Subject: Bedside wall lamp for hotels and rental flats

Hello,

We furnish hotel rooms and rental flats, and need a swing arm wall sconce for reading in bed, in a dark finish. We expect to take 20,000 a year and can pay 45 dollars each, boxed, without the bulb. The factory we use is a general lighting maker with machining, casting, sheet metal, tube, moulding, welding, plating and painting, and the usual suppliers of electrical parts and hardware.

With the shade pointing down, its centre must reach at least 550 mm from the wall. When it is pulled straight back toward the wall, nothing may stand out more than 500 mm, and the shade should hang within 50 mm of the same height. A push should swing it sideways, at least 70 degrees each way, with nothing to loosen. Otherwise it must stay where it is put, even at full stretch with the shade pointing down and 3 N pressing on its middle. Any tightening is by fingers, with 1 N m at most.

Guests are rough. A 20 N push or pull on the middle of the shade in that position, in any direction, must do no lasting damage. Allow for five adjustments a day over ten years.

It takes a 60 W, 120 V A19 bulb (60 x 110 mm, E26 cap), which must end at least 10 mm inside the shade. The shade and whatever covers the wall box may each be up to 170 mm across. The whole lamp should weigh no more than 2.2 kg. No wiring may show, and the switch must stay in one place so that it can be found in the dark.

It mounts on round or octagon outlet boxes with No. 8-32 screws, 70 or 89 mm apart. The screws may lie level, upright or on the diagonal, up to 10 degrees out, and the box may sit 6 mm behind the wall's surface. The lamp must still hang straight. Rooms are dry, and it has to pass UL 1598.

Regards,
Purchasing

# The design

**What the bed asks of the arm**

The shade has to travel in and out at one height. A single arm pivoted 51 mm from the wall would need to be 499 mm long to reach 550. To come back inside 500 mm with a shade of 76 mm radius it must be raised by about 42 degrees, which lifts the shade 330 mm. That fails the 50 mm limit, so the lamp gets two arms with an elbow.

Each arm is 296 mm between pivots. Stretched out, the centre of the hanging shade is 51 + 2 x 296 = 643 mm from the wall. With the elbow folded to 58.3 degrees the pivots at its ends are 2 x 296 x sin 29.15 = 288 mm apart, and the shade's rim stands out about 418 mm.

The worst load is at the wall knuckle with both arms level. The lamp's own weight is estimated to give 5.3 N m there. The 3 N touch adds 3 x 0.592 = 1.8 N m, so the knuckles are designed to hold 7.5 N m. A 20 N pull adds 11.8 N m, which makes 17 N m for strength.

**Holding the arm with two fingers**

A smooth friction disc is the simple joint. On a mean radius of 14.45 mm, with friction of 0.15, it needs 7500 / (0.15 x 14.45) = 3460 N of clamping. On an M5 screw that is about 3.5 N m, too much for fingers.

The knuckles therefore have 60 radial face teeth with flanks 40 degrees from the pivot axis. At 7.5 N m the flanks push apart with 7500 / 14.45 x tan 40 = 436 N. The key needs about 0.2 x 436 x 5 = 0.44 N m. The price is a step of 6 degrees.

The teeth are at most 1 mm high. Two and a half turns of the wing key withdraw it 2 mm. Two disc springs under it take up 0.7 of that, and a coil spring parts the halves by the other 1.3, so the teeth come clear. Lugs and necks stop each knuckle just beyond its last tooth settings, so the wires cannot be wound round.

**Swinging sideways without a key**

A fourth toothed knuckle would break the rule that nothing be loosened. The sideways axis is upright, so weight does not turn it, and a greased swivel is enough. A steel sleeve turns on a steel spigot 13 mm across and 11.5 long. A pin in a ring groove only keeps it from lifting off.

A dog on the spigot's end stops the swing at 80 degrees each way. With the arms pulled in the shade's rim is then about 25 mm from the wall; at 90 degrees it would be in it. A tightened wing key reaches about 25.4 mm from the post's axis, and the backplate's face is 26 mm from it, so the key just passes.

**Hiding the wires**

Three 18 AWG wires rated 200 °C run in one glass braid, 4.6 mm across. It passes through 6 mm bores in stub and post, 6.1 mm ones in the tubes, and an oval hole of 6.6 x 5 mm behind the teeth of each knuckle half. There it curves round the pivot's boss. Mouths that it slides over are rounded or chamfered, and a grip in the head keeps its pull off the terminals.

The switch is a bought rotary one in the backplate, 40 mm below the centre. In the lampholder it would move with the shade.

**Arms, post and wall**

The tubes are S355, 10.5 mm outside with a 6.1 mm bore. Their M10 x 1 ends have a section modulus of about 51 mm³ at the thread root, so 17 N m gives 335 MPa if the thread carries everything. The plain tube also sits 4 mm deep in each neck's mouth and takes a share. The post sleeve has the same thread round a 6 mm bore, so 17 N m on its 52 mm³ gives about 330 MPa. Brass C360 would yield there at some 310, so the sleeve is S355 too.

The stub's 12 mm tail goes through the backplate and is welded to a backing washer, 100 mm across and 3 thick. Without it, the arm's moment would work on a 12 mm hole in 1.2 mm sheet.

The backplate is 140 mm across, 146 over the heads of its side screws. These hold it to the ears of a hidden bracket. Arc slots let the bracket turn until its ears are level, at least 14 degrees either way from a square or diagonal box. The box screws are 19 mm long: 2.5 in the bracket and 6 of set-back leave 10.5.

**Shade and head**

The bulb ends 114.7 mm below the shade's top, so a height of 130 mm hides it by 15. The rim is 152 mm across. Shade and cup are 0.8 mm steel. The shade weighs about 50,000 mm² x 0.8 x 7.85 / 10⁶ = 0.31 kg. At 1.2 mm it would add 0.16 kg and 0.9 N m at the wall knuckle, which the 7.5 N m does not have to spare.

**Making 20,000 at the price**

All three knuckles use the same two castings, so each is made 60,000 times a year. Milling teeth and chamber from bar 120,000 times would not fit 45 dollars; zinc die casting forms them at once, with 2 degrees of draft. The wire passage is milled, and the holes are drilled and tapped.

Shade and cup are spun, which needs formers instead of a set of drawing dies. The backplate is drawn, with its holes pierced last. Bracket and washer are stamped. Stub, post base, sleeve and nipple are turned, and the tubes are sawn and threaded. The key is zinc, cast round a headed steel stud. The coil springs are wound from wire.

Lampholder, shade ring, switch, cord grip, disc springs, screws and wire are bought. So is a bushing that fills a 9 mm hole in the lower rim.

**Putting it together**

1. Braze stub to post base, spot-weld the washer into the plate, and weld the stub's tail to it in a jig. Then paint.
2. Grease the spigot, fit sleeve and pin, and screw on the first knuckle half.
3. Screw knuckle halves to the tubes in a jig, with thread locker and set screws. Build the head on its nipple.
4. Pull the braid through the open joints, close the knuckles and fit the plug under the post.
5. Fit the switch, splice and test.
6. On site, level the bracket, connect, and fit plate, shade, ring and bulb.

**Check against the brief**

- Reach: met, 643 mm.
- Pulled in: met, 418 mm, with the shade about 18 mm from its stretched height.
- Sideways swing: 80 degrees each way, met as drawn with the wall knuckle's key tight; a slackened one can touch the backplate. The tight key's 0.6 mm of room has still to be worked out with tolerances, and the post moved out to suit. The push it takes depends on the grease and is to be tested.
- Staying put: met by calculation. The estimated 7.1 N m is close to the 7.5 designed for, but that takes only 0.44 N m on the key; the 1 N m allowed would hold 17.
- 20 N on the shade: to be tested. By the sums above, the tube at 335 MPa and the sleeve's thread at 330 are within a tenth of yield, which is 355 MPa, or 345 for the sleeve's thicker bar. Both sums must be redone with the weighed lamp, and a stronger steel chosen if they leave no margin. At the end of the swing the dog presses on the sleeve with 11.8 / 0.0044 = 2.7 kN over about 3 x 4.2 mm, some 210 MPa on average, and a hidden corner may bed in; if it does, the dog and its track must be made taller. The sleeve's thread, the knuckles' teeth and the zinc necks need the same test.
- Ten years of adjustment: to be tested, above all the braid's wear, that of the steel sleeve on the greased steel spigot, and that of the zinc threads in which the keys' studs turn.
- Bulb: met, 15 mm inside the rim, where 10 is asked.
- Widths: met, 152 and 146 mm of the 170 allowed.
- Finish: met, dark bronze paint.
- Mass: estimated at 1.8 kg, to be weighed.
- Hidden wiring and fixed switch: met.
- Outlet boxes: met for the positions named. A box turned about 22 degrees one way puts its screws on the bracket's webs and cannot be levelled fully.
- UL 1598: to be tested, including heat and the earth bond through the arms.
- Price: not costed; the boxed lamp must be, against 45 dollars, before release. Shared castings, spinning and bought electrical parts serve it.

Three weak spots remain. One tooth moves the stretched shade by 62 mm, and the buyer must be asked whether so coarse a step will do. An unsupported arm drops when its key is slack, and can mark the necks. The bracket's slots hold by friction: with the arm aside and 20 N on it, each box screw needs about 1.2 kN of clamping at a friction of 0.2. The fitting instructions must call for 1 N m on each, or for wall anchors through the bracket's two 5 mm holes.

The dropping arm can hit someone in bed, and the design doesn't prevent that yet. Before release the wall and elbow knuckles need a factory-set brake that carries the arm with the key slack, which takes more than 5.3 N m at the wall. Its size has to be worked out, and it may make the knuckles larger and stiffer to adjust; the post must then stand further out, as the wall knuckle's key clears the backplate by only 0.6 mm. The model has neither change yet: its wall and elbow knuckles have no such brake, and its post has not been moved out.

design.py (build123d, millimetres) builds the pieces and their assembly, and ends with product, the parts list, where each made piece names the folder of its shop programs. Its other words: bodies: what moves as one, the first standing still; joins: how the copies of a body hold; joints: a tree, each at 0 in the pose drawn; holds_by: the pair that keeps a setting, or hand, or load; stops: copies that meet at the end of a range; springs: their two ends; cables: drawn only; order: each copy with the way it comes from, and how far; show: about six seconds of the product at work; stands: false if it is held, hung or bolted down; mounted: what a wall, door or bench holds; yearly: how many are made in a year; spec: the ratings, loads, sizes and flows of such a product. Part 1 of 2:

FILE: design.py
"""Swing arm wall sconce: backplate, swivel post, three keyed knuckles, two arms and a conical shade."""
from math import cos, degrees, radians, sin, sqrt, tan

from build123d import *


ARM_1, ARM_2, HEAD = 58.3, -63.4, -89.1
KEY_ANGLES = (100, 108, -10)

# Standard faces
LAMP_D, LAMP_PITCH, LAMP_DRILL, LEAD_IN = 10, 1, 9, 0.6  # M10 x 1 lamp thread
SCREW_D, SCREW_PITCH, SCREW_CLEAR = 4, 0.7, 4.5  # M4
BOX_SCREW_D, BOX_SCREW_PITCH, BOX_SCREW_L = 4.17, 0.79, 19  # No. 8-32 x 3/4; reaches an outlet box that is set back 6.35
BOX_SPANS = (70, 89)  # screw centres of round and octagon outlet boxes
E26_D, E26_PITCH, E26_DEPTH = 26, 3.63, 24  # E26 lamp cap
SWITCH_D, SWITCH_PITCH = 9.5, 0.94  # 3/8-27 neck
BARREL_D, BARREL_PITCH = 40, 2.5  # shade ring thread

# Backplate and bracket
PLATE_D, RIM_H, STEP_D, PLATE_H, PLATE_R = 140, 20, 124, 25, 2
PLATE_T = 1.2
SIDE_SCREW_X, BUSHING_X, SWITCH_DROP = 9, 10.5, 40
BUSHING_D, BUSHING_HEAD, BUSHING_NECK = 11.5, 3, 1
SWITCH_HOLE, BUSHING_HOLE, BUSHING_L = 10, 9, 8.5
BRACKET_D, BRACKET_T, BRACKET_HOLE, COLLAR_H = 124, 2.5, 30, 1.7
ARCS, ARC_WEB, ARC_SKEW = 4, 5, 22.5  # the webs lie midway between a square box and a diagonal one
EAR_SPAN, EAR_W, EAR_H, EAR_R, EAR_BEND = 136.2, 14, 16, 3, 2
ANCHOR_D, ANCHOR_AT, EARTH_AT, SIDE_SCREW_L, EARTH_SCREW_L = 5, 54, 24, 6, 5
BACKING_D, BACKING_T = 100, 3
LUG_T, LUG_L, LOCK_T, EARTH_LOCK_T, NUT_AF, NUT_H = 0.8, 18, 0.9, 0.5, 16, 5

# Stub and post; heights are from the backplate's centre
STUB_D = 13.5
TAIL_D, TAIL_L, STUB_SEAT, WIRE_BORE, BORE_CHAMFER = 12, 8.5, 4.5, 6, 0.4
TAIL_PLAY, BRAZE_PLAY, SPIGOT_PLAY, PIN_PLAY = 0.2, 0.08, 0.05, 0.15
POST_X, POST_D, POST_BOTTOM, POST_SEAM, POST_TOP, POST_CHAMFER = 51, 16.5, -10, 10.5, 30, 0.25
SPIGOT_D, SPIGOT_L, SLEEVE_DEPTH = 13, 11.5, 11.8
PIN_D, PIN_L, PIN_Y, PIN_Z = 1.5, 8, 6.25, 16.5  # the pin lies across the back of the spigot, and only keeps the sleeve on
GROOVE_W, SWING = 2, 80  # the swing ends before the shade meets the wall
GROOVE_R = PIN_Y - PIN_D / 2 - PIN_PLAY
DOG_D, DOG_H, DOG_ARC = 12.6, 4.5, 75  # the swing's stop stands on the spigot's end
TRACK_R, TRACK_W = 4.4, 4  # the dog's track in the sleeve
PLUG_D, PLUG_PITCH, PLUG_L, CORNER_D, CORNER_TOP = 8, 1.25, 5, 6.8, 6

# Knuckles; heights are from the joint's middle plane
DISC_D, DOME_D, SEAT_D = 34, 26, 14
DISC_H, DOME_H, LIP_GAP, NECK_GAP, DRAFT = 8.5, 11.5, 0.5, 0.5, 2
CHAMBER_D, CHAMBER_H, CORE_D, PIVOT_CLEAR = 24, 8.2, 3.6, 5.3
BOSS_D, BOSS_H, PILOT_D, PILOT_H, PILOT_PLAY = 11, 1, 8.2, 2.5, 0.3  # the far half's pilot nests in the near half's boss
SPRING_D, SPRING_WIRE, SPRING_L, SPRING_FREE = 7.4, 0.8, 6, 10
NECK_L, NECK_D, WAIST_D, BEAD_D, NECK_END_D, NECK_END_R = 33, 16.8, 15.5, 22.5, 19.5, 0.8
MOUTH_D, MOUTH_L, NECK_TAP, NECK_DRILL = 10.6, 5, 12, 13.5  # the mouth carries the tube's plain part
IN_NECK, RUN_OUT = 10.5, 1  # how far a tube, the post or the nipple goes in
GRUB_D, GRUB_PITCH, GRUB_L, GRUB_AT = 3, 0.5, 5, 30.2  # M3 set screw in the back of each neck
PASSAGE_W, PASSAGE_H, PASSAGE_R, PASSAGE_L = 6.6, 5, 2, 24.5
PASSAGE_Z, PASSAGE_TILT = 3.8, 16  # its middle's height at the disc's rim, and its slant
ENTRY_D, ENTRY_R, EXIT_R = 8.4, 3.5, 1.2  # the passage is rounded toward the tube and toward the chamber
TEETH, TEETH_IN, TEETH_OUT, TOOTH_ROOT, TOOTH_FLANK, TOOTH_PHASE = 60, 26.2, 31.6, 0.55, 40, 0.65
STOP_R, STOP_H, STOP_ARC = 9, 2.5, 25  # the stop lug in each chamber
# Angles between two necks at which they meet, and at which the lugs do. The teeth seat from 58.3 to 232.3;
# each stop lies just beyond its seat, with room for paint and scatter, so that the flanks draw the joint off it
NECK_STOP, LUG_STOP = 57.5, 233
KEY_SPAN, KEY_CROWN, KEY_T, HUB_D, WASHER_D = 28, 24, 3.6, 9.5, 12.5
KEY_H, HUB_H = 11, 8  # low enough to swing past the backplate
WASHER_BORE, WASHER_T, WASHER_FREE = 5.2, 0.5, 0.85  # two disc springs under each key, pressed flat
STUD_D, STUD_PITCH, STUD_L, STUD_SUNK = 5, 0.8, 22, 2
STUD_HEAD_D, STUD_HEAD_H, STUD_SHANK_D, STUD_THREAD = 6.5, 3, 4.5, 20

# Arms
ARM_L, TUBE_D = 296, 10.5
TUBE_BORE = 6.1
TUBE_L, NECK_THREAD_L = ARM_L - 2 * (NECK_L - IN_NECK), IN_NECK - MOUTH_L
NECK_SHOULDER = NECK_THREAD_L + RUN_OUT

# Head
CUP_D, CUP_H, CUP_DOME_D, CUP_BEAD_D, CUP_SKIRT_D = 50, 34, 45, 54.5, 56
SHADE_D, SHADE_H, SHADE_ANGLE, SHADE_CORNER, CURL_R = 152, 130, 17.2, 3, 2.25
SHELL_T, CUP_HOLE, SHADE_HOLE, CURL = 0.8, 10.5, 41, 285
NIPPLE_L, HOLDER_L, HOLDER_CAP, TERMINAL_R, BULB_D, BULB_L = 25, 56, 18, 6, 60, 110

WIRE_D, BRAID_D = 1.9, 4.6  # 18 AWG for 200 C, three in a glass braid
BRAID_BEND, BRAID_SHIFT = 8, 0.6  # its radius in the post's corner, where it lies toward the outside of both bores
LOOP_R = 16  # its spare length lies in the backplate in a half turn of this radius
BRAID_DROP = 70  # divided by a knuckle's opening in degrees, the slope at which it crosses from half to half
BELL_D, BELL_R = 8, 4  # the bell mouth of each bore that ends in a neck
GRIP_D, GRIP_BORE, GRIP_L = 8.6, 4.4, 4  # the cord grip squeezes the braid, and bears on the nipple's end

BASE = (Align.CENTER, Align.CENTER, Align.MIN)
HANG = (Align.CENTER, Align.CENTER, Align.MAX)


def drill_point(d):
    """Height of a carbide drill's point."""
    return d / 2 / tan(radians(70))


def corners(sketch, *points):
    """The sketch's vertices at these points."""
    return [sketch.vertices().sort_by_distance(p)[0] for p in points]


def rims(part, d):
    """The part's round edges of this diameter."""
    return part.edges().filter_by(GeomType.CIRCLE).filter_by(lambda edge: abs(2 * edge.radius - d) < 0.01)


def drafted(d, z0, z1):
    """A round boss or core from z0 to z1, d across at z = 0, that widens upward by the draft."""
    return Pos(0, 0, z0) * Cone(*[d / 2 + z * tan(radians(DRAFT)) for z in (z0, z1)], z1 - z0, align=BASE, mode=Mode.PRIVATE)


def bell_depth(bore, d=BELL_D):
    return sqrt(BELL_R ** 2 - (BELL_R - (d - bore) / 2) ** 2)


def bell_mouth(bore, d=BELL_D):
    """Rounds a bore that comes from below out to d at z = 0, for the braid to slide over."""
    depth = bell_depth(bore, d)
    with BuildPart() as bell:
        with BuildSketch(Plane.XZ):
            with BuildLine():
                lip = TangentArc((bore / 2, -depth), (d / 2, 0), tangent=(0, 1))
                Polyline(lip @ 1, (0, 0), (0, -depth), lip @ 0)
            make_face()
        revolve(axis=Axis.Z)
    return bell.part


def plate_form(inset=0):
    """The stepped pan as a solid: its outside, or its inside at an inset of one thickness."""
    rim, step = PLATE_D / 2 - inset, STEP_D / 2 - inset
    ledge, face = RIM_H - inset, PLATE_H - inset
    with BuildPart() as form:
        with BuildSketch(Plane.XZ) as section:
            Polygon((0, 0), (rim, 0), (rim, ledge), (step, ledge), (step, face), (0, face), align=None)
            fillet(corners(section, (rim, ledge), (step, face)), PLATE_R - inset)
            fillet(corners(section, (step, ledge)), PLATE_R - PLATE_T + inset)
        revolve(axis=Axis.Z)
    return form.part


def make_backplate():
    with BuildPart() as plate:
        add(plate_form())
        add(plate_form(PLATE_T), mode=Mode.SUBTRACT)
        with BuildSketch():
            Circle((TAIL_D + TAIL_PLAY) / 2)
            with Locations((0, -SWITCH_DROP)):
                Circle(SWITCH_HOLE / 2)
        extrude(amount=PLATE_H, mode=Mode.SUBTRACT)
        with Locations(Plane.YZ * Pos(0, SIDE_SCREW_X)):
            Hole(SCREW_CLEAR / 2)
        with Locations(Plane.XZ * Pos(0, BUSHING_X)):
            Cylinder(BUSHING_HOLE / 2, PLATE_D, align=BASE, mode=Mode.SUBTRACT)
    return plate.part


def box_slots():
    """Arc slots for the outlet box's screws, on which the bracket turns until its ears are level."""
    with BuildSketch() as slots:
        for span in BOX_SPANS:
            web = degrees((ARC_WEB + SCREW_CLEAR) / (span / 2))
            with PolarLocations(0, ARCS, start_angle=ARC_SKEW):
                SlotArc(Edge.make_circle(span / 2, start_angle=web / 2, end_angle=360 / ARCS - web / 2), SCREW_CLEAR)
    return slots.sketch


def make_bracket():
    with BuildPart() as bracket:
        with BuildSketch(Plane.XZ):
            for inset, mode in ((0, Mode.ADD), (BRACKET_T, Mode.SUBTRACT)):
                with Locations((0, inset + EAR_H)):
                    RectangleRounded(EAR_SPAN - 2 * inset, 2 * EAR_H, EAR_BEND + BRACKET_T - inset, mode=mode)
            split(bisect_by=Plane.XZ.offset(-EAR_H), keep=Keep.TOP)
        extrude(amount=EAR_W / 2, both=True)
        fillet(bracket.edges().filter_by(Axis.X).group_by(Axis.Z)[-1], EAR_R)
        Cylinder(BRACKET_D / 2, BRACKET_T, align=BASE)
        fillet(bracket.edges().filter_by(Axis.Z).filter_by_position(Axis.X, -BRACKET_D / 2 + 0.1, BRACKET_D / 2 - 0.1), EAR_BEND)
        with BuildSketch():
            Circle(BRACKET_HOLE / 2)
            add(box_slots())
            with PolarLocations(ANCHOR_AT, 2, start_angle=45):
                Circle(ANCHOR_D / 2)
        extrude(amount=BRACKET_T, mode=Mode.SUBTRACT)
        with Locations(Plane.YZ * Pos(0, SIDE_SCREW_X)):
            Hole(SCREW_D / 2)
        with Locations((EARTH_AT, 0)):  # a drawn collar for the earth screw
            Cylinder((SCREW_D + BRACKET_T) / 2, BRACKET_T + COLLAR_H, align=BASE)
            Hole(SCREW_D / 2)
    return bracket.part


def make_backing_washer():
    """Welded to the stub and the plate, it spreads the arm's moment and carries the lamp's earth screw."""
    with BuildPart() as washer:
        Cylinder(BACKING_D / 2, BACKING_T, align=BASE)
        Hole((TAIL_D + TAIL_PLAY) / 2)
        with Locations((0, -SWITCH_DROP)):
            Hole(SWITCH_HOLE / 2)
        with Locations((EARTH_AT, 0)):
            Cylinder((SCREW_D + BACKING_T) / 2, BACKING_T + COLLAR_H, align=BASE)
            Hole(SCREW_D / 2)
    return washer.part


def make_stub():
    """Its shoulder is at z = 0, with the tail below."""
    with BuildPart() as stub:
        Cylinder(TAIL_D / 2, TAIL_L, align=HANG)
        chamfer(stub.edges().sort_by(Axis.Z)[0], LEAD_IN)
        Cylinder((STUB_D - BRAZE_PLAY) / 2, POST_X - STUB_SEAT - PLATE_H, align=BASE)
        Hole(WIRE_BORE / 2)
        chamfer(rims(stub, WIRE_BORE), LEAD_IN)
    return stub.part


def track(arc):
    """An arc slot on the wall's side of the post. The dog has the same round ends, so that it bears on their whole face."""
    with BuildSketch() as slot:
        SlotArc(Edge.make_circle(TRACK_R, start_angle=180 - arc / 2, end_angle=180 + arc / 2), TRACK_W)
    return slot.sketch


def make_post_base():
    """The stub's axis crosses it at z = 0, and its seat faces -x. The bore is wider where the wires turn, and tapped for the plug."""
    end = POST_SEAM + SPIGOT_L
    with BuildPart() as base:
        with Locations((0, 0, POST_BOTTOM)):
            Cylinder(POST_D / 2, POST_SEAM - POST_BOTTOM, align=BASE)
        with Locations((0, 0, POST_SEAM)):
            Cylinder((SPIGOT_D - SPIGOT_PLAY) / 2, SPIGOT_L, align=BASE)
        Hole(WIRE_BORE / 2)
        chamfer(rims(base, SPIGOT_D - SPIGOT_PLAY).sort_by(Axis.Z)[-1], BORE_CHAMFER, (SPIGOT_D - SPIGOT_PLAY - DOG_D) / 2)
        chamfer(rims(base, POST_D), POST_CHAMFER)
        add(Pos(0, 0, end) * bell_mouth(WIRE_BORE, CORNER_D), mode=Mode.SUBTRACT)
        with BuildSketch(Plane.XY.offset(end)):  # the dog stands back from the wires
            add(track(DOG_ARC))
            Circle(DOG_D / 2, mode=Mode.INTERSECT)
            Circle(CORNER_D / 2, mode=Mode.SUBTRACT)
        extrude(amount=DOG_H)
        with Locations((0, 0, CORNER_TOP)):
            Cylinder(CORNER_D / 2, CORNER_TOP - POST_BOTTOM, align=HANG, mode=Mode.SUBTRACT)
            Cone(CORNER_D / 2, 0, drill_point(CORNER_D), align=BASE, mode=Mode.SUBTRACT)
        with Locations((0, 0, POST_BOTTOM)):
            Cylinder(PLUG_D / 2, PLUG_L + 1.5 * PLUG_PITCH, align=BASE, mode=Mode.SUBTRACT)
        with Locations(Plane.YZ.offset(-STUB_SEAT)):
            Cylinder(STUB_D / 2, POST_D, align=HANG, mode=Mode.SUBTRACT)
            Cylinder(CORNER_D / 2, STUB_SEAT, align=BASE, mode=Mode.SUBTRACT)
        with BuildSketch(Plane.XY.offset(PIN_Z)):
            Circle(POST_D / 2)
            Circle(GROOVE_R, mode=Mode.SUBTRACT)
        extrude(amount=GROOVE_W / 2, both=True, mode=Mode.SUBTRACT)
    return base.part


def make_post_sleeve():
    """Turns on the spigot until an end of its track meets the dog; its threaded top carries the first knuckle."""
    height = POST_TOP - POST_SEAM
    with BuildPart() as sleeve:
        Cylinder(POST_D / 2, height, align=BASE)
        chamfer(rims(sleeve, POST_D), POST_CHAMFER)
        Cylinder(TUBE_D / 2, height + IN_NECK - NECK_SHOULDER, align=BASE)
        Cylinder(LAMP_D / 2, height + IN_NECK, align=BASE)
        chamfer(sleeve.edges().sort_by(Axis.Z)[-1], LEAD_IN)
        Hole(WIRE_BORE / 2)
        Cylinder(SPIGOT_D / 2, SLEEVE_DEPTH, align=BASE, mode=Mode.SUBTRACT)
        chamfer(rims(sleeve, SPIGOT_D).sort_by(Axis.Z)[0], BORE_CHAMFER)
        with BuildSketch(Plane.XY.offset(SLEEVE_DEPTH)):
            add(track(DOG_ARC + 2 * SWING))
            Circle(CORNER_D / 2)
        extrude(amount=DOG_H, mode=Mode.SUBTRACT)
        with Locations((0, 0, SLEEVE_DEPTH + DOG_H)):
            Cone(CORNER_D / 2, 0, drill_point(CORNER_D), align=BASE, mode=Mode.SUBTRACT)
        add(Pos(0, 0, height + IN_NECK) * bell_mouth(WIRE_BORE), mode=Mode.SUBTRACT)
        with Locations(Plane.YZ * Pos(PIN_Y, PIN_Z - POST_SEAM)):
            Hole(PIN_D / 2)
    return sleeve.part


def make_arm_tube():
    with BuildPart() as tube:
        Cylinder(LAMP_D / 2, TUBE_L)
        chamfer(rims(tube, LAMP_D), LEAD_IN)
        Cylinder(TUBE_D / 2, TUBE_L - 2 * NECK_SHOULDER)
        Hole(TUBE_BORE / 2)
        for turn in (0, 180):
            add(Rot(turn, 0, 0) * Pos(0, 0, TUBE_L / 2) * bell_mouth(TUBE_BORE), mode=Mode.SUBTRACT)
    return tube.part


def make_nipple():
    """Threaded all along; the end at z = 0 lies in the last neck."""
    with BuildPart() as nipple:
        Cylinder(LAMP_D / 2, NIPPLE_L, align=BASE)
        chamfer(rims(nipple, LAMP_D), LEAD_IN)
        Hole(TUBE_BORE / 2)
        chamfer(rims(nipple, TUBE_BORE).sort_by(Axis.Z)[-1], BORE_CHAMFER)
        add(Rot(180, 0, 0) * bell_mouth(TUBE_BORE), mode=Mode.SUBTRACT)
    return nipple.part


def knuckle_body():
    """Disc about z and neck along x, before they are cored."""
    rim, lip, end, slope = DISC_D / 2, LIP_GAP / 2, NECK_END_D / 2, tan(radians(DRAFT))
    with BuildPart() as body:
        with BuildSketch() as neck:
            with BuildLine():
                bead = ThreePointArc((27.8, end + 0.2), (29.7, BEAD_D / 2), (31.6, end))
                root = Polyline(bead @ 1, (NECK_L, end), (NECK_L, 0), (DOME_D / 2, 0), (DOME_D / 2, NECK_D / 2),
                                (rim - 1, NECK_D / 2), (22, WAIST_D / 2))
                TangentArc(root @ 1, bead @ 0, tangent=root % 1)
            make_face()
            fillet(corners(neck, (NECK_L, end)), NECK_END_R)
        revolve(axis=Axis.X)
        with BuildSketch(Plane.XZ) as room:  # for the other half's disc
            Polygon((0, lip), (0, lip - DOME_H), (rim + NECK_GAP + DOME_H * slope, lip - DOME_H), (rim + NECK_GAP, lip), align=None)
            fillet(corners(room, (rim + NECK_GAP, lip)), 0.4)
        revolve(axis=Axis.Z, mode=Mode.SUBTRACT)
        with BuildSketch(Plane.XZ) as section:
            with BuildLine():
                edge = (rim - DISC_H * slope, DISC_H)
                Polyline((SEAT_D / 2, DOME_H), (0, DOME_H), (0, lip), (rim, lip), edge, (DOME_D / 2, DISC_H))
                TangentArc((SEAT_D / 2, DOME_H), (DOME_D / 2, DISC_H), tangent=(1, 0))
            make_face()
            fillet(corners(section, edge), 0.8)
        revolve(axis=Axis.Z)
    return body.part


def knuckle_chamber(boss_d):
    """The wire chamber round the boss, and the groove for the teeth; a smooth land lies between them."""
    wall, boss, lean = CHAMBER_D / 2, boss_d / 2, CHAMBER_H * tan(radians(DRAFT))
    inner, outer, roof = TEETH_IN / 2 - 0.3, TEETH_OUT / 2 + 0.3, [(wall - lean, CHAMBER_H), (boss + lean, CHAMBER_H)]
    with BuildPart() as chamber:
        with BuildSketch(Plane.XZ) as section:
            Polygon((boss, 0), (outer + 0.2, 0), (outer, TOOTH_ROOT), (inner, TOOTH_ROOT), (inner - 0.1, LIP_GAP / 2),
                    (wall, LIP_GAP / 2), *roof, align=None)
            fillet(corners(section, *roof), 2)
        revolve(axis=Axis.Z)
    return chamber.part


def passage_point(x):
    """Where the passage's middle lies, so far from the pivot."""
    return Vector(x, 0, PASSAGE_Z + (DISC_D / 2 - x) * tan(radians(PASSAGE_TILT)))


PASSAGE_WAY = (passage_point(NECK_L) - passage_point(0)).normalized()


def knuckle_passage():
    """A closed oval hole that slants up from the neck and passes behind the teeth into the chamber."""
    with BuildPart() as passage:
        with BuildSketch(Plane(passage_point(NECK_L), x_dir=(0, 1, 0), z_dir=PASSAGE_WAY)):
            SlotOverall(PASSAGE_W, PASSAGE_H)
        extrude(amount=-PASSAGE_L)
        fillet(passage.faces().sort_by(Axis.X)[0].edges(), PASSAGE_R)
    return passage.part


def passage_entry():
    """A trumpet in the floor of the neck's hole, which leads the braid from the tube's bore up into the passage."""
    floor = Plane.YZ.offset(NECK_L - NECK_DRILL)
    with BuildPart() as entry:
        add(knuckle_passage())
        with Locations(floor):
            Cylinder(BEAD_D, NECK_L, align=BASE)
        fillet(entry.edges(Select.NEW), ENTRY_R)
        add(floor * drafted(ENTRY_D, -ENTRY_R, 1), mode=Mode.INTERSECT)
    return entry.part


def knuckle_tooth():
    """A pointed radial face tooth, which leaves no flat for the other half's teeth to stand on."""
    with BuildPart() as tooth:
        for r in (TEETH_IN / 2, TEETH_OUT / 2):
            half = r * tan(radians(180 / TEETH))
            rise = half / tan(radians(TOOTH_FLANK)) / 2
            with BuildSketch(Plane.YZ.offset(r)):
                Polygon((0, -rise), (half, rise), (half, 2 * TOOTH_ROOT), (-half, 2 * TOOTH_ROOT), (-half, rise), align=None)
        loft(ruled=True)
    return tooth.part


def knuckle_stop():
    """A rib on the chamber's wall, away from the wires; its lug reaches into the other half and meets that one's."""
    first = LUG_STOP / 2 - 180
    with BuildPart() as stop:
        for outer, height, taper in ((CHAMBER_D / 2 + 0.6, CHAMBER_H - 0.1, -DRAFT), (CHAMBER_D / 2 - 0.5, -STOP_H, DRAFT)):
            with BuildSketch(Plane.XY.offset(LIP_GAP / 2)):
                outline = ((STOP_R, first), (outer, first), (outer, first + STOP_ARC), (STOP_R, first + STOP_ARC))
                Polygon(*[Vector(r, 0).rotate(Axis.Z, angle) for r, angle in outline], align=None)
            extrude(amount=height, taper=taper)
    return stop.part


def knuckle_casting(boss_d, boss_h):
    """Its boss reaches so far past the middle plane."""
    with BuildPart() as casting:
        add(knuckle_body())
        add(knuckle_chamber(boss_d), mode=Mode.SUBTRACT)
        add(drafted(boss_d, -boss_h, LIP_GAP / 2))
        add(knuckle_stop())
        tooth = knuckle_tooth()
        with PolarLocations(0, TEETH, start_angle=TOOTH_PHASE):
            add(tooth)
    return casting.part


def pilot_socket():
    """Takes the far half's pilot, and the spring behind it."""
    return Rot(180, 0, 0) * drafted(PILOT_D + PILOT_PLAY, -PILOT_H - SPRING_L, BOSS_H)

def knuckle_half(casting, pivot_d, back):
    """The set screw comes from the lamp's back, which is +z or -z."""
    with BuildPart() as half:
        add(casting)
        add(knuckle_passage(), mode=Mode.SUBTRACT)
        fillet(half.edges(Select.NEW).filter_by_position(Axis.X, 0, CHAMBER_D / 2), EXIT_R)
        add(passage_entry(), mode=Mode.SUBTRACT)
        Hole(pivot_d / 2)
        with Locations(Plane.YZ.offset(NECK_L)):
            CounterBoreHole(LAMP_D / 2, MOUTH_D / 2, MOUTH_L, depth=NECK_TAP)
            Hole(LAMP_DRILL / 2, NECK_DRILL)
        with Locations(Plane((GRUB_AT, 0, 0), z_dir=(0, 0, back))):
            Cylinder(GRUB_D / 2, BEAD_D, align=BASE, mode=Mode.SUBTRACT)
    return half.part


def make_near_half():
    return knuckle_half(knuckle_casting(BOSS_D, BOSS_H) - pilot_socket(), PIVOT_CLEAR, -1)

def make_far_half():
    return knuckle_half(knuckle_casting(PILOT_D, PILOT_H), STUD_D, 1)


def make_knuckle_spring():
    """Parts the teeth when the key is slack, and keeps the halves in contact for the earth."""
    with BuildPart() as spring:
        Cylinder(SPRING_D / 2, SPRING_L, align=BASE)
        Hole(SPRING_D / 2 - SPRING_WIRE)
    return spring.part


def make_key_stud():
    """The key's hub bears at z = 0; the knurled head lies above, in the hub."""
    with BuildPart() as stud:
        with Locations((0, 0, STUD_SUNK)):
            Cylinder(STUD_HEAD_D / 2, STUD_HEAD_H, align=BASE)
            fillet(rims(stud, STUD_HEAD_D), 0.4)
            Cylinder(STUD_SHANK_D / 2, STUD_L, align=HANG)
        with Locations((0, 0, -STUD_L)):
            Cylinder(STUD_D / 2, STUD_THREAD, align=BASE)
        chamfer(stud.edges().sort_by(Axis.Z)[0], 0.5)
    return stud.part


def key_form():
    tip, crown, shoulder = KEY_SPAN / 2, KEY_CROWN / 2, KEY_H - 3.5
    with BuildPart() as form:
        with BuildSketch(Plane.XZ) as wing:
            side = [(3, 0.8), (tip, 3), (tip, shoulder - 0.5), (crown, shoulder), (crown - 1, KEY_H)]
            Polygon(*side, *[(-x, z) for x, z in reversed(side)], align=None)
            for (x, z), radius in zip(side[1:], (2, 1.5, 0.6, 2.5)):
                fillet(corners(wing, (x, z), (-x, z)), radius)
        extrude(amount=KEY_T / 2, both=True)
        fillet(form.edges().filter_by(Plane.XZ), 0.7)
        with BuildSketch(Plane.XZ) as hub:
            Rectangle(HUB_D / 2, HUB_H, align=Align.MIN)
            fillet(corners(hub, (HUB_D / 2, HUB_H)), 3.5)
        revolve(axis=Axis.Z)
    return form.part


def make_wing_key():
    with BuildPart() as key:
        add(key_form())
        add(make_key_stud(), mode=Mode.SUBTRACT)
    return key.part


def cup_section():
    """The cup's outside as (radius, depth): dome, bead, wall and skirt. It runs on past the axis and the mouth."""
    dome, wall, bead, skirt = CUP_DOME_D / 2, CUP_D / 2, CUP_BEAD_D / 2, CUP_SKIRT_D / 2
    steps = [(dome, 9), (bead, 9.6), (bead, 14), (wall, 16.5), (wall, 28), (skirt, 29.6)]
    with BuildSketch() as section:
        with BuildLine():
            top = TangentArc((NECK_END_D / 2, 0), steps[0], tangent=(1, 0))
            Polyline(*steps, (skirt, CUP_H + SHELL_T), (-SHELL_T, CUP_H + SHELL_T), (-SHELL_T, 0), top @ 0)
        make_face()
        fillet(corners(section, *[p for p in steps if p[0] > wall]), 2.5)
        fillet(corners(section, *[p for p in steps if p[0] <= wall]), 1)
    return section.sketch


def make_socket_cup():
    with BuildPart() as cup:
        with BuildSketch(Plane.XZ):
            add(cup_section())
            offset(amount=-SHELL_T, mode=Mode.SUBTRACT)
            with Locations((CUP_HOLE / 2, 0)):
                Rectangle(CUP_SKIRT_D, CUP_H, align=Align.MIN, mode=Mode.INTERSECT)
        revolve(axis=Axis.Z)
    return cup.part


def shade_line(out=0):
    """Flat top, cone and rolled rim as (radius, depth): the shade's inside, or its outside one thickness out."""
    curl, top = Vector(SHADE_D / 2 - CURL_R, SHADE_H - CURL_R), SHELL_T - out
    foot = curl + Vector(out - CURL_R, 0).rotate(Axis.Z, -SHADE_ANGLE)
    corner = (foot.X - (foot.Y - top) * tan(radians(SHADE_ANGLE)), top)
    with BuildLine() as line:
        FilletPolyline((SHADE_HOLE / 2, top), corner, foot, radius=SHADE_CORNER - top)
        CenterArc(curl, CURL_R - out, 180 - SHADE_ANGLE, -CURL)
    return line.wire()


def make_shade():
    inside, outside = shade_line(), shade_line(SHELL_T)
    with BuildPart() as shade:
        with BuildSketch(Plane.XZ):
            with BuildLine():
                add([inside, outside])
                Line(inside @ 0, outside @ 0)
                Line(inside @ 1, outside @ 1)
            make_face()
        revolve(axis=Axis.Z)
    return shade.part


# Bought parts
def make_washer(d, bore, t):
    with BuildPart() as washer:
        Cylinder(d / 2, t, align=BASE)
        Hole(bore / 2)
    return washer.part


def make_lock_washer(d, bore, t):
    with BuildPart() as washer:
        add(make_washer(d, bore, t))
        with PolarLocations(bore / 2, 8):
            Box(bore / 3, bore / 7, 2 * t, mode=Mode.SUBTRACT)
    return washer.part


def make_lamp_nut():
    with BuildPart() as nut:
        Cylinder(NUT_AF / 2 + 1.5, NUT_H, align=BASE)
        chamfer(nut.edges().filter_by(GeomType.CIRCLE), 1.2)
        with BuildSketch():
            RegularPolygon(NUT_AF / 2, 6, major_radius=False)
        extrude(amount=NUT_H, mode=Mode.INTERSECT)
        Hole(LAMP_D / 2)
    return nut.part


def make_ring_terminal(d, bore):
    with BuildPart() as lug:
        Cylinder(d / 2, LUG_T, align=BASE)
        with Locations((LUG_L / 2, 0)):
            Box(LUG_L, 5, LUG_T, align=BASE)
        Hole(bore / 2)
    return lug.part


def make_set_screw(d, length):
    with BuildPart() as screw:
        Cylinder(d / 2, length, align=HANG)
        chamfer(screw.edges().sort_by(Axis.Z)[0], d / 8)
        with BuildSketch():
            RegularPolygon(d / 4, 6, major_radius=False)
        extrude(amount=-2, mode=Mode.SUBTRACT)
    return screw.part


def make_cord_bushing():
    """Its fluted head lies below z = 0. With no cord in it, its jaw shuts the slot."""
    # Two fingers, rooted at the tip, snap behind the rim; the slot takes flat SPT-2 cord
    shank, barb, catch, root, finger, cord = BUSHING_HOLE / 2 - 0.1, 0.5, PLATE_T + 0.2, BUSHING_L - 2, 3, (6.6, 3.6)
    with BuildPart() as bushing:
        with BuildSketch(Plane.XZ):
            Polygon((shank, catch), (shank + barb, catch), (shank + barb, catch + 0.4), (shank, root - 1), align=None)
        revolve(axis=Axis.Z)
        Box(BUSHING_D, finger, 2 * root, mode=Mode.INTERSECT)
        Cylinder(shank, BUSHING_L, align=BASE)
        chamfer(bushing.edges().sort_by(Axis.Z)[-1], 0.4)
        Cylinder(shank + barb, BUSHING_NECK, align=HANG)
        with Locations((0, 0, -BUSHING_NECK)):
            Cylinder(BUSHING_D / 2, BUSHING_HEAD - BUSHING_NECK, align=HANG)
        fillet(rims(bushing, BUSHING_D), 0.7)
        with Locations((0, 0, -BUSHING_NECK)), PolarLocations(BUSHING_D / 2 + 0.5, 6, start_angle=30):
            Cylinder(1.2, BUSHING_HEAD, align=HANG, mode=Mode.SUBTRACT)
        Cylinder(cord[0] / 2, BUSHING_L, align=BASE, mode=Mode.SUBTRACT)
        with BuildSketch(Plane.XY.offset(-BUSHING_HEAD)):
            SlotOverall(*cord, rotation=90)
        extrude(amount=BUSHING_HEAD - BUSHING_NECK, mode=Mode.SUBTRACT)
        with BuildSketch(Plane.YZ):
            Rectangle(finger + 2, root, align=(Align.CENTER, Align.MIN))
            with Locations((0, catch)):
                Rectangle(finger, root, align=(Align.CENTER, Align.MIN), mode=Mode.SUBTRACT)
        extrude(amount=BUSHING_HOLE, both=True, mode=Mode.SUBTRACT)
    return bushing.part


def make_pan_screw(d, length):
    with BuildPart() as screw:
        Cylinder(4, 3.1, align=BASE)
        fillet(screw.edges().sort_by(Axis.Z)[-1], 1.6)
        Cylinder(d / 2, length, align=HANG)
        with Locations((0, 0, 1.3)):
            for angle in (0, 90):
                Box(4.4, 1, 2, rotation=(0, 0, angle), align=BASE, mode=Mode.SUBTRACT)
    return screw.part


def make_side_screw():
    with BuildPart() as screw:
        Cylinder(4, 3, align=BASE)
        chamfer(screw.edges().sort_by(Axis.Z)[-1], 0.4)
        with PolarLocations(4.2, 20):
            Box(0.6, 0.6, 6, rotation=(0, 0, 45), mode=Mode.SUBTRACT)
        with Locations((0, 0, 3)):
            CounterBoreHole(0.8, 2.8, 0.3, depth=0.8)
        Cylinder(SCREW_D / 2, SIDE_SCREW_L, align=HANG)
    return screw.part


def make_stop_pin():
    with BuildPart() as pin:
        Cylinder(PIN_D / 2, PIN_L)
        chamfer(rims(pin, PIN_D), 0.2)
    return pin.part


def make_switch():
    """The backplate's face is at z = 0."""
    with BuildPart() as switch:
        with Locations((0, 0, -PLATE_T - BACKING_T)):
            Box(24, 14, 14, align=HANG)
            Cylinder(SWITCH_D / 2, 13 + PLATE_T + BACKING_T, align=BASE)
        chamfer(switch.edges().sort_by(Axis.Z)[-1], 1.8)
        with Locations((0, 0, 13)):
            Hole(2.05, 8)
    return switch.part


def make_switch_knob():
    with BuildPart() as knob:
        with BuildSketch(Plane.XZ) as section:
            Polygon((0, 5), (2, 5), (2, 13.2), (3.1, 13.2), (3.1, 16.3), (3.75, 16.8), (3.75, 18), (3.1, 18.7),
                    (3.75, 19.4), (3.75, 24.7), (0, 24.7), align=None)
            fillet(corners(section, (3.75, 24.7)), 2.8)
        revolve(axis=Axis.Z)
        with Locations((0, 0, 19)), PolarLocations(3.9, 14):
            Box(0.6, 0.6, 8, rotation=(0, 0, 45), mode=Mode.SUBTRACT)
    return knob.part


def make_switch_nut():
    with BuildPart() as nut:
        Cylinder(5.9, 5, align=BASE)
        chamfer(nut.edges().sort_by(Axis.Z)[-1], 0.4)
        with BuildSketch():
            RegularPolygon(5.5, 6, major_radius=False, rotation=30)
        extrude(amount=5, mode=Mode.INTERSECT)
        Cylinder(6.3, 3, align=BASE)
        Hole(SWITCH_D / 2)
    return nut.part


def make_connector():
    with BuildPart() as connector:
        Cone(5.5, 3.5, 22, align=BASE)
        Cone(4.2, 1.5, 15, align=BASE, mode=Mode.SUBTRACT)
    return connector.part


def make_lampholder():
    """From its threaded cap at z = 0 to the E26 mouth; the terminals for live, neutral and earth lie under the cap."""
    barrel, floor = BARREL_D / 2, HOLDER_L - E26_DEPTH
    with BuildPart() as holder:
        with BuildSketch(Plane.XZ):
            Polygon((LAMP_D / 2, 0), (8, 0), (8, 4), (barrel - 1, 10), (barrel - 1, HOLDER_CAP), (barrel, HOLDER_CAP),
                    (barrel, HOLDER_L), (17, HOLDER_L), (17, HOLDER_L - 4), (E26_D / 2, HOLDER_L - 4), (E26_D / 2, floor),
                    (0, floor), (0, HOLDER_CAP), (17, HOLDER_CAP), (17, 11.5), (LAMP_D / 2, 5.5), align=None)
        revolve(axis=Axis.Z)
    return holder.part


def make_shade_ring():
    with BuildPart() as ring:
        Cylinder(27, 2.5, align=BASE)
        Cylinder(23, 10, align=BASE)
        with PolarLocations(23, 8):
            Cylinder(1.5, 10, align=BASE)
        Hole(BARREL_D / 2)
    return ring.part


def make_bulb():
    """A19, with its centre contact at z = 0."""
    globe = BULB_D / 2
    with BuildPart() as bulb:
        with BuildSketch(Plane.XZ):
            with BuildLine():
                top = CenterArc((0, BULB_L - globe), globe, 90, -125)
                Polyline((0, BULB_L), (0, 0), (5, 0), (E26_D / 2, 5), (E26_D / 2, 27))
                TangentArc(top @ 1, (E26_D / 2, 27), tangent=top % 1)
            make_face()
        revolve(axis=Axis.Z)
    return bulb.part


# Places
def heading(angle):
    return Vector(cos(radians(angle)), 0, sin(radians(angle)))


def along(point, angle):
    """z runs along the heading, x away from the viewer."""
    return Plane(point, x_dir=(0, 1, 0), z_dir=heading(angle)).location


def across(point, angle, side=-1):
    """z runs along a pivot, toward the viewer (side -1) or away; x along the heading."""
    return Plane(point, x_dir=heading(angle), z_dir=(0, side, 0)).location


RIM_DROP = (NECK_L + CUP_H + SHADE_H - CURL_R) * -heading(HEAD).Z + (SHADE_D / 2 - CURL_R) * abs(heading(HEAD).X) + CURL_R
HEIGHT = RIM_DROP - POST_TOP - NECK_L - ARM_L * (heading(ARM_1) + heading(ARM_2)).Z  # puts the shade's rim at z = 0
WALL = along((0, 0, HEIGHT), 0)
POST = Pos(POST_X, 0, HEIGHT)
SHOULDER = Vector(POST_X, 0, HEIGHT + POST_TOP + NECK_L)
ELBOW = SHOULDER + ARM_L * heading(ARM_1)
WRIST = ELBOW + ARM_L * heading(ARM_2)
CUP = along(WRIST + NECK_L * heading(HEAD), HEAD)
HOLDER = CUP * Pos(0, 0, SHELL_T + LOCK_T + NUT_H)
SWITCH = WALL * Pos(0, -SWITCH_DROP, PLATE_H)
BACKING = WALL * Pos(0, 0, PLATE_H - PLATE_T) * Rot(0, 180, 0)
EARTHS = [place * Pos(EARTH_AT, 0, t + COLLAR_H) * Rot(0, 0, turn) for place, t, turn in ((WALL, BRACKET_T, 90), (BACKING, BACKING_T, -90))]
CONNECTORS = [WALL * Pos(y, 25, 12) * Rot(-90, 0, 0) for y in (-32, -16, 32, 16)]  # live, neutral, earth, switched live
# Each knuckle: name, pivot, near half's body and heading, far half's body and heading
KNUCKLES = [("shoulder", SHOULDER, "post", -90, "arm 1", ARM_1),
            ("elbow", ELBOW, "arm 1", ARM_1 + 180, "arm 2", ARM_2),
            ("wrist", WRIST, "arm 2", ARM_2 + 180, "head", HEAD)]
KEYS = [across(k[1], angle) * Pos(0, 0, DOME_H + 2 * WASHER_T) for k, angle in zip(KNUCKLES, KEY_ANGLES)]
NECKS = [across(k[1], angle, 1) for k in KNUCKLES for angle in (k[3], k[5])]
GRIPPED = [TUBE_D] * 5 + [LAMP_D]  # by the set screws: the post, the tubes' ends and the nipple

if __name__ == "__main__":
    near_half, far_half, key, stud, tube = make_near_half(), make_far_half(), make_wing_key(), make_key_stud(), make_arm_tube()
    spring, key_washer, set_screw = make_knuckle_spring(), make_washer(WASHER_D, WASHER_BORE, WASHER_T), make_set_screw(GRUB_D, GRUB_L)
    side_screw, box_screw, connector = make_side_screw(), make_pan_screw(BOX_SCREW_D, BOX_SCREW_L), make_connector()
    earth_washer, terminal, earth_screw = make_lock_washer(8, 4.3, EARTH_LOCK_T), make_ring_terminal(8, 4.3), make_pan_screw(SCREW_D, EARTH_SCREW_L)
    assembly = Compound(children=[
        WALL * make_bracket(),  # Bracket-1
        *[WALL * Pos(side * BOX_SPANS[1] / 2, 0, BRACKET_T) * box_screw for side in (-1, 1)],  # Box screw
        *[place * earth_washer for place in EARTHS],  # Earth lock washer
        *[place * Pos(0, 0, EARTH_LOCK_T) * terminal for place in EARTHS],  # Earth terminal
        *[place * Pos(0, 0, EARTH_LOCK_T + LUG_T) * earth_screw for place in EARTHS],  # Earth screw
        WALL * make_backplate(),  # Backplate-1
        *[across((SIDE_SCREW_X, side * PLATE_D / 2, HEIGHT), 0, side) * side_screw for side in (-1, 1)],  # Side screw
        Pos(BUSHING_X, 0, HEIGHT - PLATE_D / 2) * make_cord_bushing(),  # Cord bushing-1
        SWITCH * make_switch(),  # Switch-1
        SWITCH * make_switch_knob(),  # Switch knob-1
        SWITCH * make_switch_nut(),  # Switch nut-1
        *[place * connector for place in CONNECTORS],  # Wire connector
        WALL * Pos(0, 0, PLATE_H) * make_stub(),  # Stub-1
        BACKING * make_backing_washer(),  # Backing washer-1
        POST * make_post_base(),  # Post base-1
        POST * Pos(0, 0, POST_BOTTOM) * Rot(180, 0, 0) * make_set_screw(PLUG_D, PLUG_L),  # Post plug-1
        POST * Pos(0, 0, POST_SEAM) * make_post_sleeve(),  # Post sleeve-1
        POST * Pos(0, PIN_Y, PIN_Z) * Rot(0, 90, 0) * make_stop_pin(),  # Stop pin-1
        *[across(k[1], k[3]) * near_half for k in KNUCKLES],  # Near half
        *[across(k[1], k[5], 1) * far_half for k in KNUCKLES],  # Far half
        *[across(k[1], 0) * Pos(0, 0, PILOT_H) * spring for k in KNUCKLES],  # Knuckle spring
        *[place * Pos(GRUB_AT, 0, d / 2 + GRUB_L) * set_screw for place, d in zip(NECKS, GRIPPED)],  # Set screw
        *[place * Pos(0, 0, -n * WASHER_T) * key_washer for place in KEYS for n in (2, 1)],  # Key washer
        *[place * key for place in KEYS],  # Wing key
        *[place * stud for place in KEYS],  # Key stud
        along((SHOULDER + ELBOW) / 2, ARM_1) * tube,  # Arm tube-1
        along((ELBOW + WRIST) / 2, ARM_2) * tube,  # Arm tube-2
        CUP * Pos(0, 0, -IN_NECK) * make_nipple(),  # Nipple-1
        CUP * Pos(0, 0, NIPPLE_L - IN_NECK) * make_washer(GRIP_D, GRIP_BORE, GRIP_L),  # Cord grip-1
        CUP * make_socket_cup(),  # Socket cup-1
        CUP * Pos(0, 0, SHELL_T) * make_lock_washer(18, 10.5, LOCK_T),  # Lock washer-1
        CUP * Pos(0, 0, SHELL_T + LOCK_T) * make_lamp_nut(),  # Lamp nut-1
        HOLDER * make_lampholder(),  # Lampholder-1
        CUP * Pos(0, 0, CUP_H) * make_shade(),  # Shade-1
        CUP * Pos(0, 0, CUP_H + SHELL_T) * make_shade_ring(),  # Shade ring-1
        HOLDER * Pos(0, 0, HOLDER_L - E26_DEPTH) * make_bulb(),  # Bulb-1
    ])


# Wiring
def stop(body, place, point, way):
    """A cable's point and direction, given in a place's own coordinates."""
    at = (place * Pos(point)).position
    return [body, at, ((place * Pos(Vector(point) + way)).position - at).normalized()]


def braid_run():
    """The middle of the wires' way from the backplate's loop to the lampholder's cap; no wire turns on less than three diameters."""
    centre, tail = Vector(-1, 0, 1) * (BRAID_BEND - BRAID_SHIFT), WALL * Pos(0, -BRAID_BEND, PLATE_H - TAIL_L) * Rot(0, 0, 90)
    run = [stop("wall", tail, (0, -2 * LOOP_R, -4), (-1, 0, 0)), stop("wall", tail, (-LOOP_R, -LOOP_R, -6), (0, 1, -0.1)),
           *[stop("wall", tail, BRAID_BEND * heading(angle - 90), heading(angle)) for angle in (0, 45, 90)],
           *[stop("wall", POST, centre + BRAID_BEND * heading(angle - 90), heading(angle)) for angle in (0, 45, 90)],
           stop("wall", POST, (0, 0, POST_SEAM + SPIGOT_L + DOG_H), (0, 0, 1))]
    # It crosses the oval passage aslant, so that one long bend runs from neck to neck, close round the boss
    neck = [((NECK_L, 0, 0), Vector(1, 0, 0)), ((NECK_L - IN_NECK, -0.2, 1.1), Vector(1, 0.2, -0.5)),
            ((DISC_D / 2, -0.8, 4), Vector(1, 0, -0.3)), ((CHAMBER_D / 2 + 1, 0.1, 4.6), Vector(1, -0.3, 0.1))]
    for _, pivot, near, enters, far, leaves in KNUCKLES:
        opening = (leaves - enters) % 360
        run += [*[stop(near, across(pivot, enters), at, -way) for at, way in neck],
                stop(near, across(pivot, enters + opening / 2), ((BOSS_D + BRAID_D) / 2 + 0.1, 0, 0), (0, 1, -BRAID_DROP / opening)),
                *[stop(far, across(pivot, leaves, 1), at, way) for at, way in reversed(neck)]]
    return run + [stop("head", CUP, (0, 0, NIPPLE_L - IN_NECK + GRIP_L), (0, 0, 1))]


def arm_run(lane):
    """One of the three wires, which lies untwisted in the braid and sweeps out to its terminal in the lampholder."""
    run, side, last = [], Vector(FRONT).rotate(Axis.Z, 120 * lane), Vector(DOWN)
    for body, at, way in braid_run():
        side, last = side - (way + last) * side.dot(way) / (1 + way.dot(last)), way
        run.append([body, at + 0.58 * WIRE_D * side, way])
    return run + [["head", (HOLDER * Pos(0, 0, HOLDER_CAP)).position + TERMINAL_R * side, (4 * side + MOUTH).normalized()]]


def laid(*points):
    """A loose lead in the backplate, by its points and its headings in degrees."""
    return [stop("wall", WALL, at, Vector(1, 0).rotate(Axis.Z, angle)) for at, angle in points]


def crimped(k, side, way):
    return stop("wall", EARTHS[k], (LUG_L - 2, side, EARTH_LOCK_T + LUG_T + WIRE_D / 2), (way, 0, 0))


def spliced(k, side, way):
    return stop("wall", CONNECTORS[k], (0.8 * side, 0, 7), (0, 0, way))


def wire(colour, *through):
    return {"d": WIRE_D, "finish": f"{colour} plastic", "through": list(through)}


def thread(male, d, pitch, start, end):
    return {"male": male, "d": d, "pitch": pitch, "from": [0, 0, start], "to": [0, 0, end]}


def put(name, way, travel):
    return {"put": name.split(", "), "from": way, "travel": travel}


def neck_steps(name, n, way):
    return [put(name, way, 15), put(f"Set screw-{n}", BACK, 10)]


def arm_steps(n, angle):
    return [{"put": [f"Arm tube-{n}"]}, *neck_steps(f"Far half-{n}", 2 * n, -heading(angle)), *neck_steps(f"Near half-{n + 1}", 2 * n + 1, heading(angle))]


def earth_steps(n, way):
    return [put(f"Earth {name}-{n}", way, 20) for name in ("lock washer", "terminal", "screw")]


def knuckle_steps(n, group):
    return [put(f"Knuckle spring-{n}", BACK, 25), put(f"@{group}", BACK, 30),
            put(f"Key washer-{2 * n - 1}", FRONT, 10), put(f"Key washer-{2 * n}", FRONT, 10), put(f"@key {n}", FRONT, 30)]

def knuckle_joints(n, room):
    """With its key slack the spring lifts the far half out of the teeth, and it turns from the necks' stop to the lugs'."""
    name, pivot, near, enters, far, leaves = KNUCKLES[n - 1]
    opening, key = (leaves - enters) % 360, f"key {n}"
    return [{"name": name, "type": "turn-slide", "on": near, "moves": far, "at": pivot, "axis": FRONT,
             "range": {"slide": [-LIFT, 0], "turn": [NECK_STOP - opening, LUG_STOP - opening]},
             "after": {key: SLACK, f"{name}.slide": -LIFT, **room}, "holds_by": [f"Near half-{n}", f"Far half-{n}"]},
            {"name": key, "type": "screw", "on": far, "moves": key, "at": pivot, "axis": FRONT, "pitch": STUD_PITCH,
             "range": [0, 360 * KEY_TURNS], "comes_out": True}]


def turned(n, angle):
    """Another knuckle, freed and turned out of the way."""
    name = KNUCKLES[n - 1][0]
    return {f"key {n}": SLACK, f"{name}.slide": -LIFT, f"{name}.turn": angle}


BRONZE, LINING = "#322f2c paint", "#9a8468 paint"
FRONT, BACK, UP, DOWN, OUT, IN, MOUTH = (0, -1, 0), (0, 1, 0), (0, 0, 1), (0, 0, -1), (1, 0, 0), (-1, 0, 0), heading(HEAD)

NECK_THREAD = {"male": False, "d": LAMP_D, "pitch": LAMP_PITCH, "from": [NECK_L - MOUTH_L, 0, 0], "to": [NECK_L - NECK_TAP, 0, 0]}
SLACK, KEY_TURNS = 900, 16  # a key is turned back so many degrees to free its teeth, and so many turns to come out
LIFT = STUD_PITCH * SLACK / 360 - 2 * (WASHER_FREE - WASHER_T)
GRUB_THREADS = [{"male": False, "d": GRUB_D, "pitch": GRUB_PITCH, "from": [GRUB_AT, 0, back * MOUTH_D / 2], "to": [GRUB_AT, 0, back * BEAD_D / 2]} for back in (-1, 1)]
SLEEVE_TOP = POST_TOP - POST_SEAM + IN_NECK

product = {
    "name": "Swing arm wall sconce",
    "yearly": 20000,
    "pieces": {
        "Backplate": {"folder": "backplate", "material": "steel DC01", "finish": BRONZE},
        "Bracket": {"folder": "bracket", "material": "galvanised steel DX51D", "finish": "zinc steel"},
        "Backing washer": {"folder": "backing_washer", "material": "steel DC01", "finish": BRONZE},
        "Stub": {"folder": "stub", "material": "mild steel S235", "finish": BRONZE},
        "Post base": {"folder": "post_base", "material": "free-cutting steel 11SMnPb30", "finish": BRONZE,
                      "threads": [thread(False, PLUG_D, PLUG_PITCH, POST_BOTTOM, POST_BOTTOM + PLUG_L + 1.5 * PLUG_PITCH)]},
        "Post sleeve": {"folder": "post_sleeve", "material": "structural steel S355", "finish": BRONZE,
                        "threads": [thread(True, LAMP_D, LAMP_PITCH, SLEEVE_TOP - NECK_THREAD_L, SLEEVE_TOP)]},
        "Arm tube": {"folder": "arm_tube", "material": "structural steel S355", "finish": BRONZE,
                     "threads": [thread(True, LAMP_D, LAMP_PITCH, end * TUBE_L / 2, end * (TUBE_L / 2 - NECK_THREAD_L)) for end in (-1, 1)]},
        "Nipple": {"folder": "nipple", "material": "free-cutting steel 11SMnPb30", "finish": "zinc steel",
                   "threads": [thread(True, LAMP_D, LAMP_PITCH, 0, NIPPLE_L)]},
        "Near half": {"folder": "near_half", "material": "zinc", "finish": BRONZE, "threads": [NECK_THREAD, GRUB_THREADS[0]]},
        "Far half": {"folder": "far_half", "material": "zinc", "finish": BRONZE,
                     "threads": [NECK_THREAD, GRUB_THREADS[1], thread(False, STUD_D, STUD_PITCH, -PILOT_H, DOME_H)]},
        "Knuckle spring": {"folder": "knuckle_spring", "material": "spring steel", "finish": "zinc steel"},
        "Wing key": {"folder": "wing_key", "material": "zinc", "finish": BRONZE},
        "Key stud": {"folder": "key_stud", "material": "cold-heading steel C10C", "finish": "blackened steel",
                     "threads": [thread(True, STUD_D, STUD_PITCH, -STUD_L, STUD_THREAD - STUD_L)]},
        "Socket cup": {"folder": "socket_cup", "material": "steel DC01", "finish": BRONZE},
        "Shade": {"folder": "shade", "material": "steel DC01", "finish": BRONZE, "inside": LINING},
        "Box screw": {"bought": "pan head screw No. 8-32 x 3/4", "material": "steel", "finish": "zinc steel",
                      "threads": [thread(True, BOX_SCREW_D, BOX_SCREW_PITCH, 0, -BOX_SCREW_L)]},
        "Earth screw": {"bought": f"ISO7045 M4x{EARTH_SCREW_L}", "finish": "green paint"},
        "Side screw": {"bought": f"knurled thumb screw M4x{SIDE_SCREW_L}", "material": "brass", "finish": "#75685a paint",
                       "threads": [thread(True, SCREW_D, SCREW_PITCH, 0, -SIDE_SCREW_L)]},
        "Stop pin": {"bought": f"grooved pin ISO 8740 {PIN_D}x{PIN_L}", "material": "steel", "finish": "blackened steel"},
        "Post plug": {"bought": f"ISO4026 M{PLUG_D}x{PLUG_L}", "finish": "blackened steel"},
        "Set screw": {"bought": f"ISO4026 M{GRUB_D}x{GRUB_L}", "finish": "blackened steel"},
        "Cord grip": {"bought": f"snap-shut cord grip collar for {BRAID_D} mm cable, 200 C", "material": "PPS-GF40", "finish": "black plastic"},
        "Cord bushing": {"bought": "strain-relief bushing for SPT-2 cord, 9 mm hole", "material": "PA6", "finish": "black plastic"},
        "Key washer": {"bought": f"disc spring {WASHER_D} x {WASHER_BORE} x {WASHER_T}, {WASHER_FREE} high", "material": "spring steel", "finish": "blackened steel"},
        "Lock washer": {"bought": "toothed lock washer DIN 6797 J10.5", "material": "steel", "finish": "zinc steel"},
        "Lamp nut": {"bought": "ISO4035 M10x1"},
        "Earth terminal": {"bought": "earth ring terminal M4", "material": "brass", "finish": "brass"},
        "Earth lock washer": {"bought": "toothed lock washer DIN 6797 J4.3", "material": "steel", "finish": "zinc steel"},
        "Wire connector": {"bought": "twist-on wire connector 300 V", "material": "PP", "finish": "orange plastic", "grams": 1},
        "Switch": {"bought": "rotary canopy switch 120 V 3 A", "material": "bakelite", "finish": BRONZE, "grams": 12,
                   "threads": [thread(True, SWITCH_D, SWITCH_PITCH, -PLATE_T - BACKING_T, 11)]},
        "Switch knob": {"bought": "rotary canopy switch 120 V 3 A", "material": "brass", "finish": BRONZE, "grams": 4},
        "Switch nut": {"bought": "flanged switch nut 3/8-27", "material": "brass", "finish": BRONZE, "threads": [thread(False, SWITCH_D, SWITCH_PITCH, 0, 5)]},
        "Lampholder": {"bought": "porcelain lampholder E26 250 V 660 W, threaded barrel, M10x1 metal cap with earth terminal and lock screw",
                       "material": "porcelain", "finish": "white ceramic", "grams": 85,
                       "threads": [thread(False, LAMP_D, LAMP_PITCH, 0, 5.5), thread(True, BARREL_D, BARREL_PITCH, HOLDER_CAP, HOLDER_L),
                                   thread(False, E26_D, E26_PITCH, HOLDER_L - E26_DEPTH, HOLDER_L - 4)]},
        "Shade ring": {"bought": "shade ring 40 x 2.5", "material": "aluminium", "finish": "aluminium", "threads": [thread(False, BARREL_D, BARREL_PITCH, 0, 10)]},
        "Bulb": {"bought": "bulb A19 E26 120 V 60 W", "material": "glass", "finish": "white glass", "grams": 30, "threads": [thread(True, E26_D, E26_PITCH, 5, 24)]},
    },
    "bodies": {
        "wall": ["Bracket-1"],
        "knob": ["Switch knob-1"],
        "post": ["Post sleeve-1", "Stop pin-1", "Near half-1", "Set screw-1", "Knuckle spring-1", "Key washer-1", "Key washer-2"],
        "arm 1": ["Far half-1", "Set screw-2", "Arm tube-1", "Near half-2", "Set screw-3", "Knuckle spring-2", "Key washer-3", "Key washer-4"],
        "arm 2": ["Far half-2", "Set screw-4", "Arm tube-2", "Near half-3", "Set screw-5", "Knuckle spring-3", "Key washer-5", "Key washer-6"],
        "head": ["Far half-3", "Set screw-6", "Nipple-1", "Cord grip-1", "Socket cup-1", "Lock washer-1", "Lamp nut-1", "Lampholder-1", "Shade-1",
                 "Shade ring-1", "Bulb-1"],
        **{f"key {n}": [f"Wing key-{n}", f"Key stud-{n}"] for n in (1, 2, 3)},
    },
    "joins": [
        ["Stub-1", "Post base-1", "solder"],  # silver-brazed by torch
        ["Backing washer-1", "Backplate-1", "weld"],  # four spot welds
        ["Stub-1", "Backing washer-1", "weld"],  # a fillet round the tail, in a jig that holds the post square to the side screws
        ["Stop pin-1", "Post sleeve-1", "press"],
        ["Cord bushing-1", "Backplate-1", "snap"],
        *[[male, female, "glue"] for male, female in (  # thread locker; the set screws bite through it
            ("Post sleeve-1", "Near half-1"), ("Arm tube-1", "Far half-1"), ("Arm tube-1", "Near half-2"),
            ("Arm tube-2", "Far half-2"), ("Arm tube-2", "Near half-3"), ("Nipple-1", "Far half-3"), ("Post plug-1", "Post base-1"))],
        *[[f"Wing key-{n}", f"Key stud-{n}", "overmould"] for n in (1, 2, 3)],
    ],
    # The ranges are those of the lamp by itself; once it is mounted, the wall stops the first arm just behind upright
    "joints": [
        {"name": "switch", "type": "hinge", "on": "wall", "moves": "knob", "at": SWITCH.position, "axis": OUT, "holds_by": ["Switch knob-1", "Switch-1"]},
        {"name": "swing", "type": "hinge", "on": "wall", "moves": "post", "at": POST.position, "axis": UP, "range": [-SWING, SWING]},
        *knuckle_joints(1, turned(2, 90)),
        *knuckle_joints(2, turned(1, -30)),
        *knuckle_joints(3, turned(2, 60)),
    ],
    "stops": [{"joint": "swing", "at": end, "between": ["Post sleeve-1", "Post base-1"]} for end in (-SWING, SWING)]
    + [{"joint": f"{name}.turn", "at": end - (leaves - enters) % 360, "between": [f"Near half-{n}", f"Far half-{n}"]}
       for n, (name, _, _, enters, _, leaves) in enumerate(KNUCKLES, 1) for end in (NECK_STOP, LUG_STOP)],
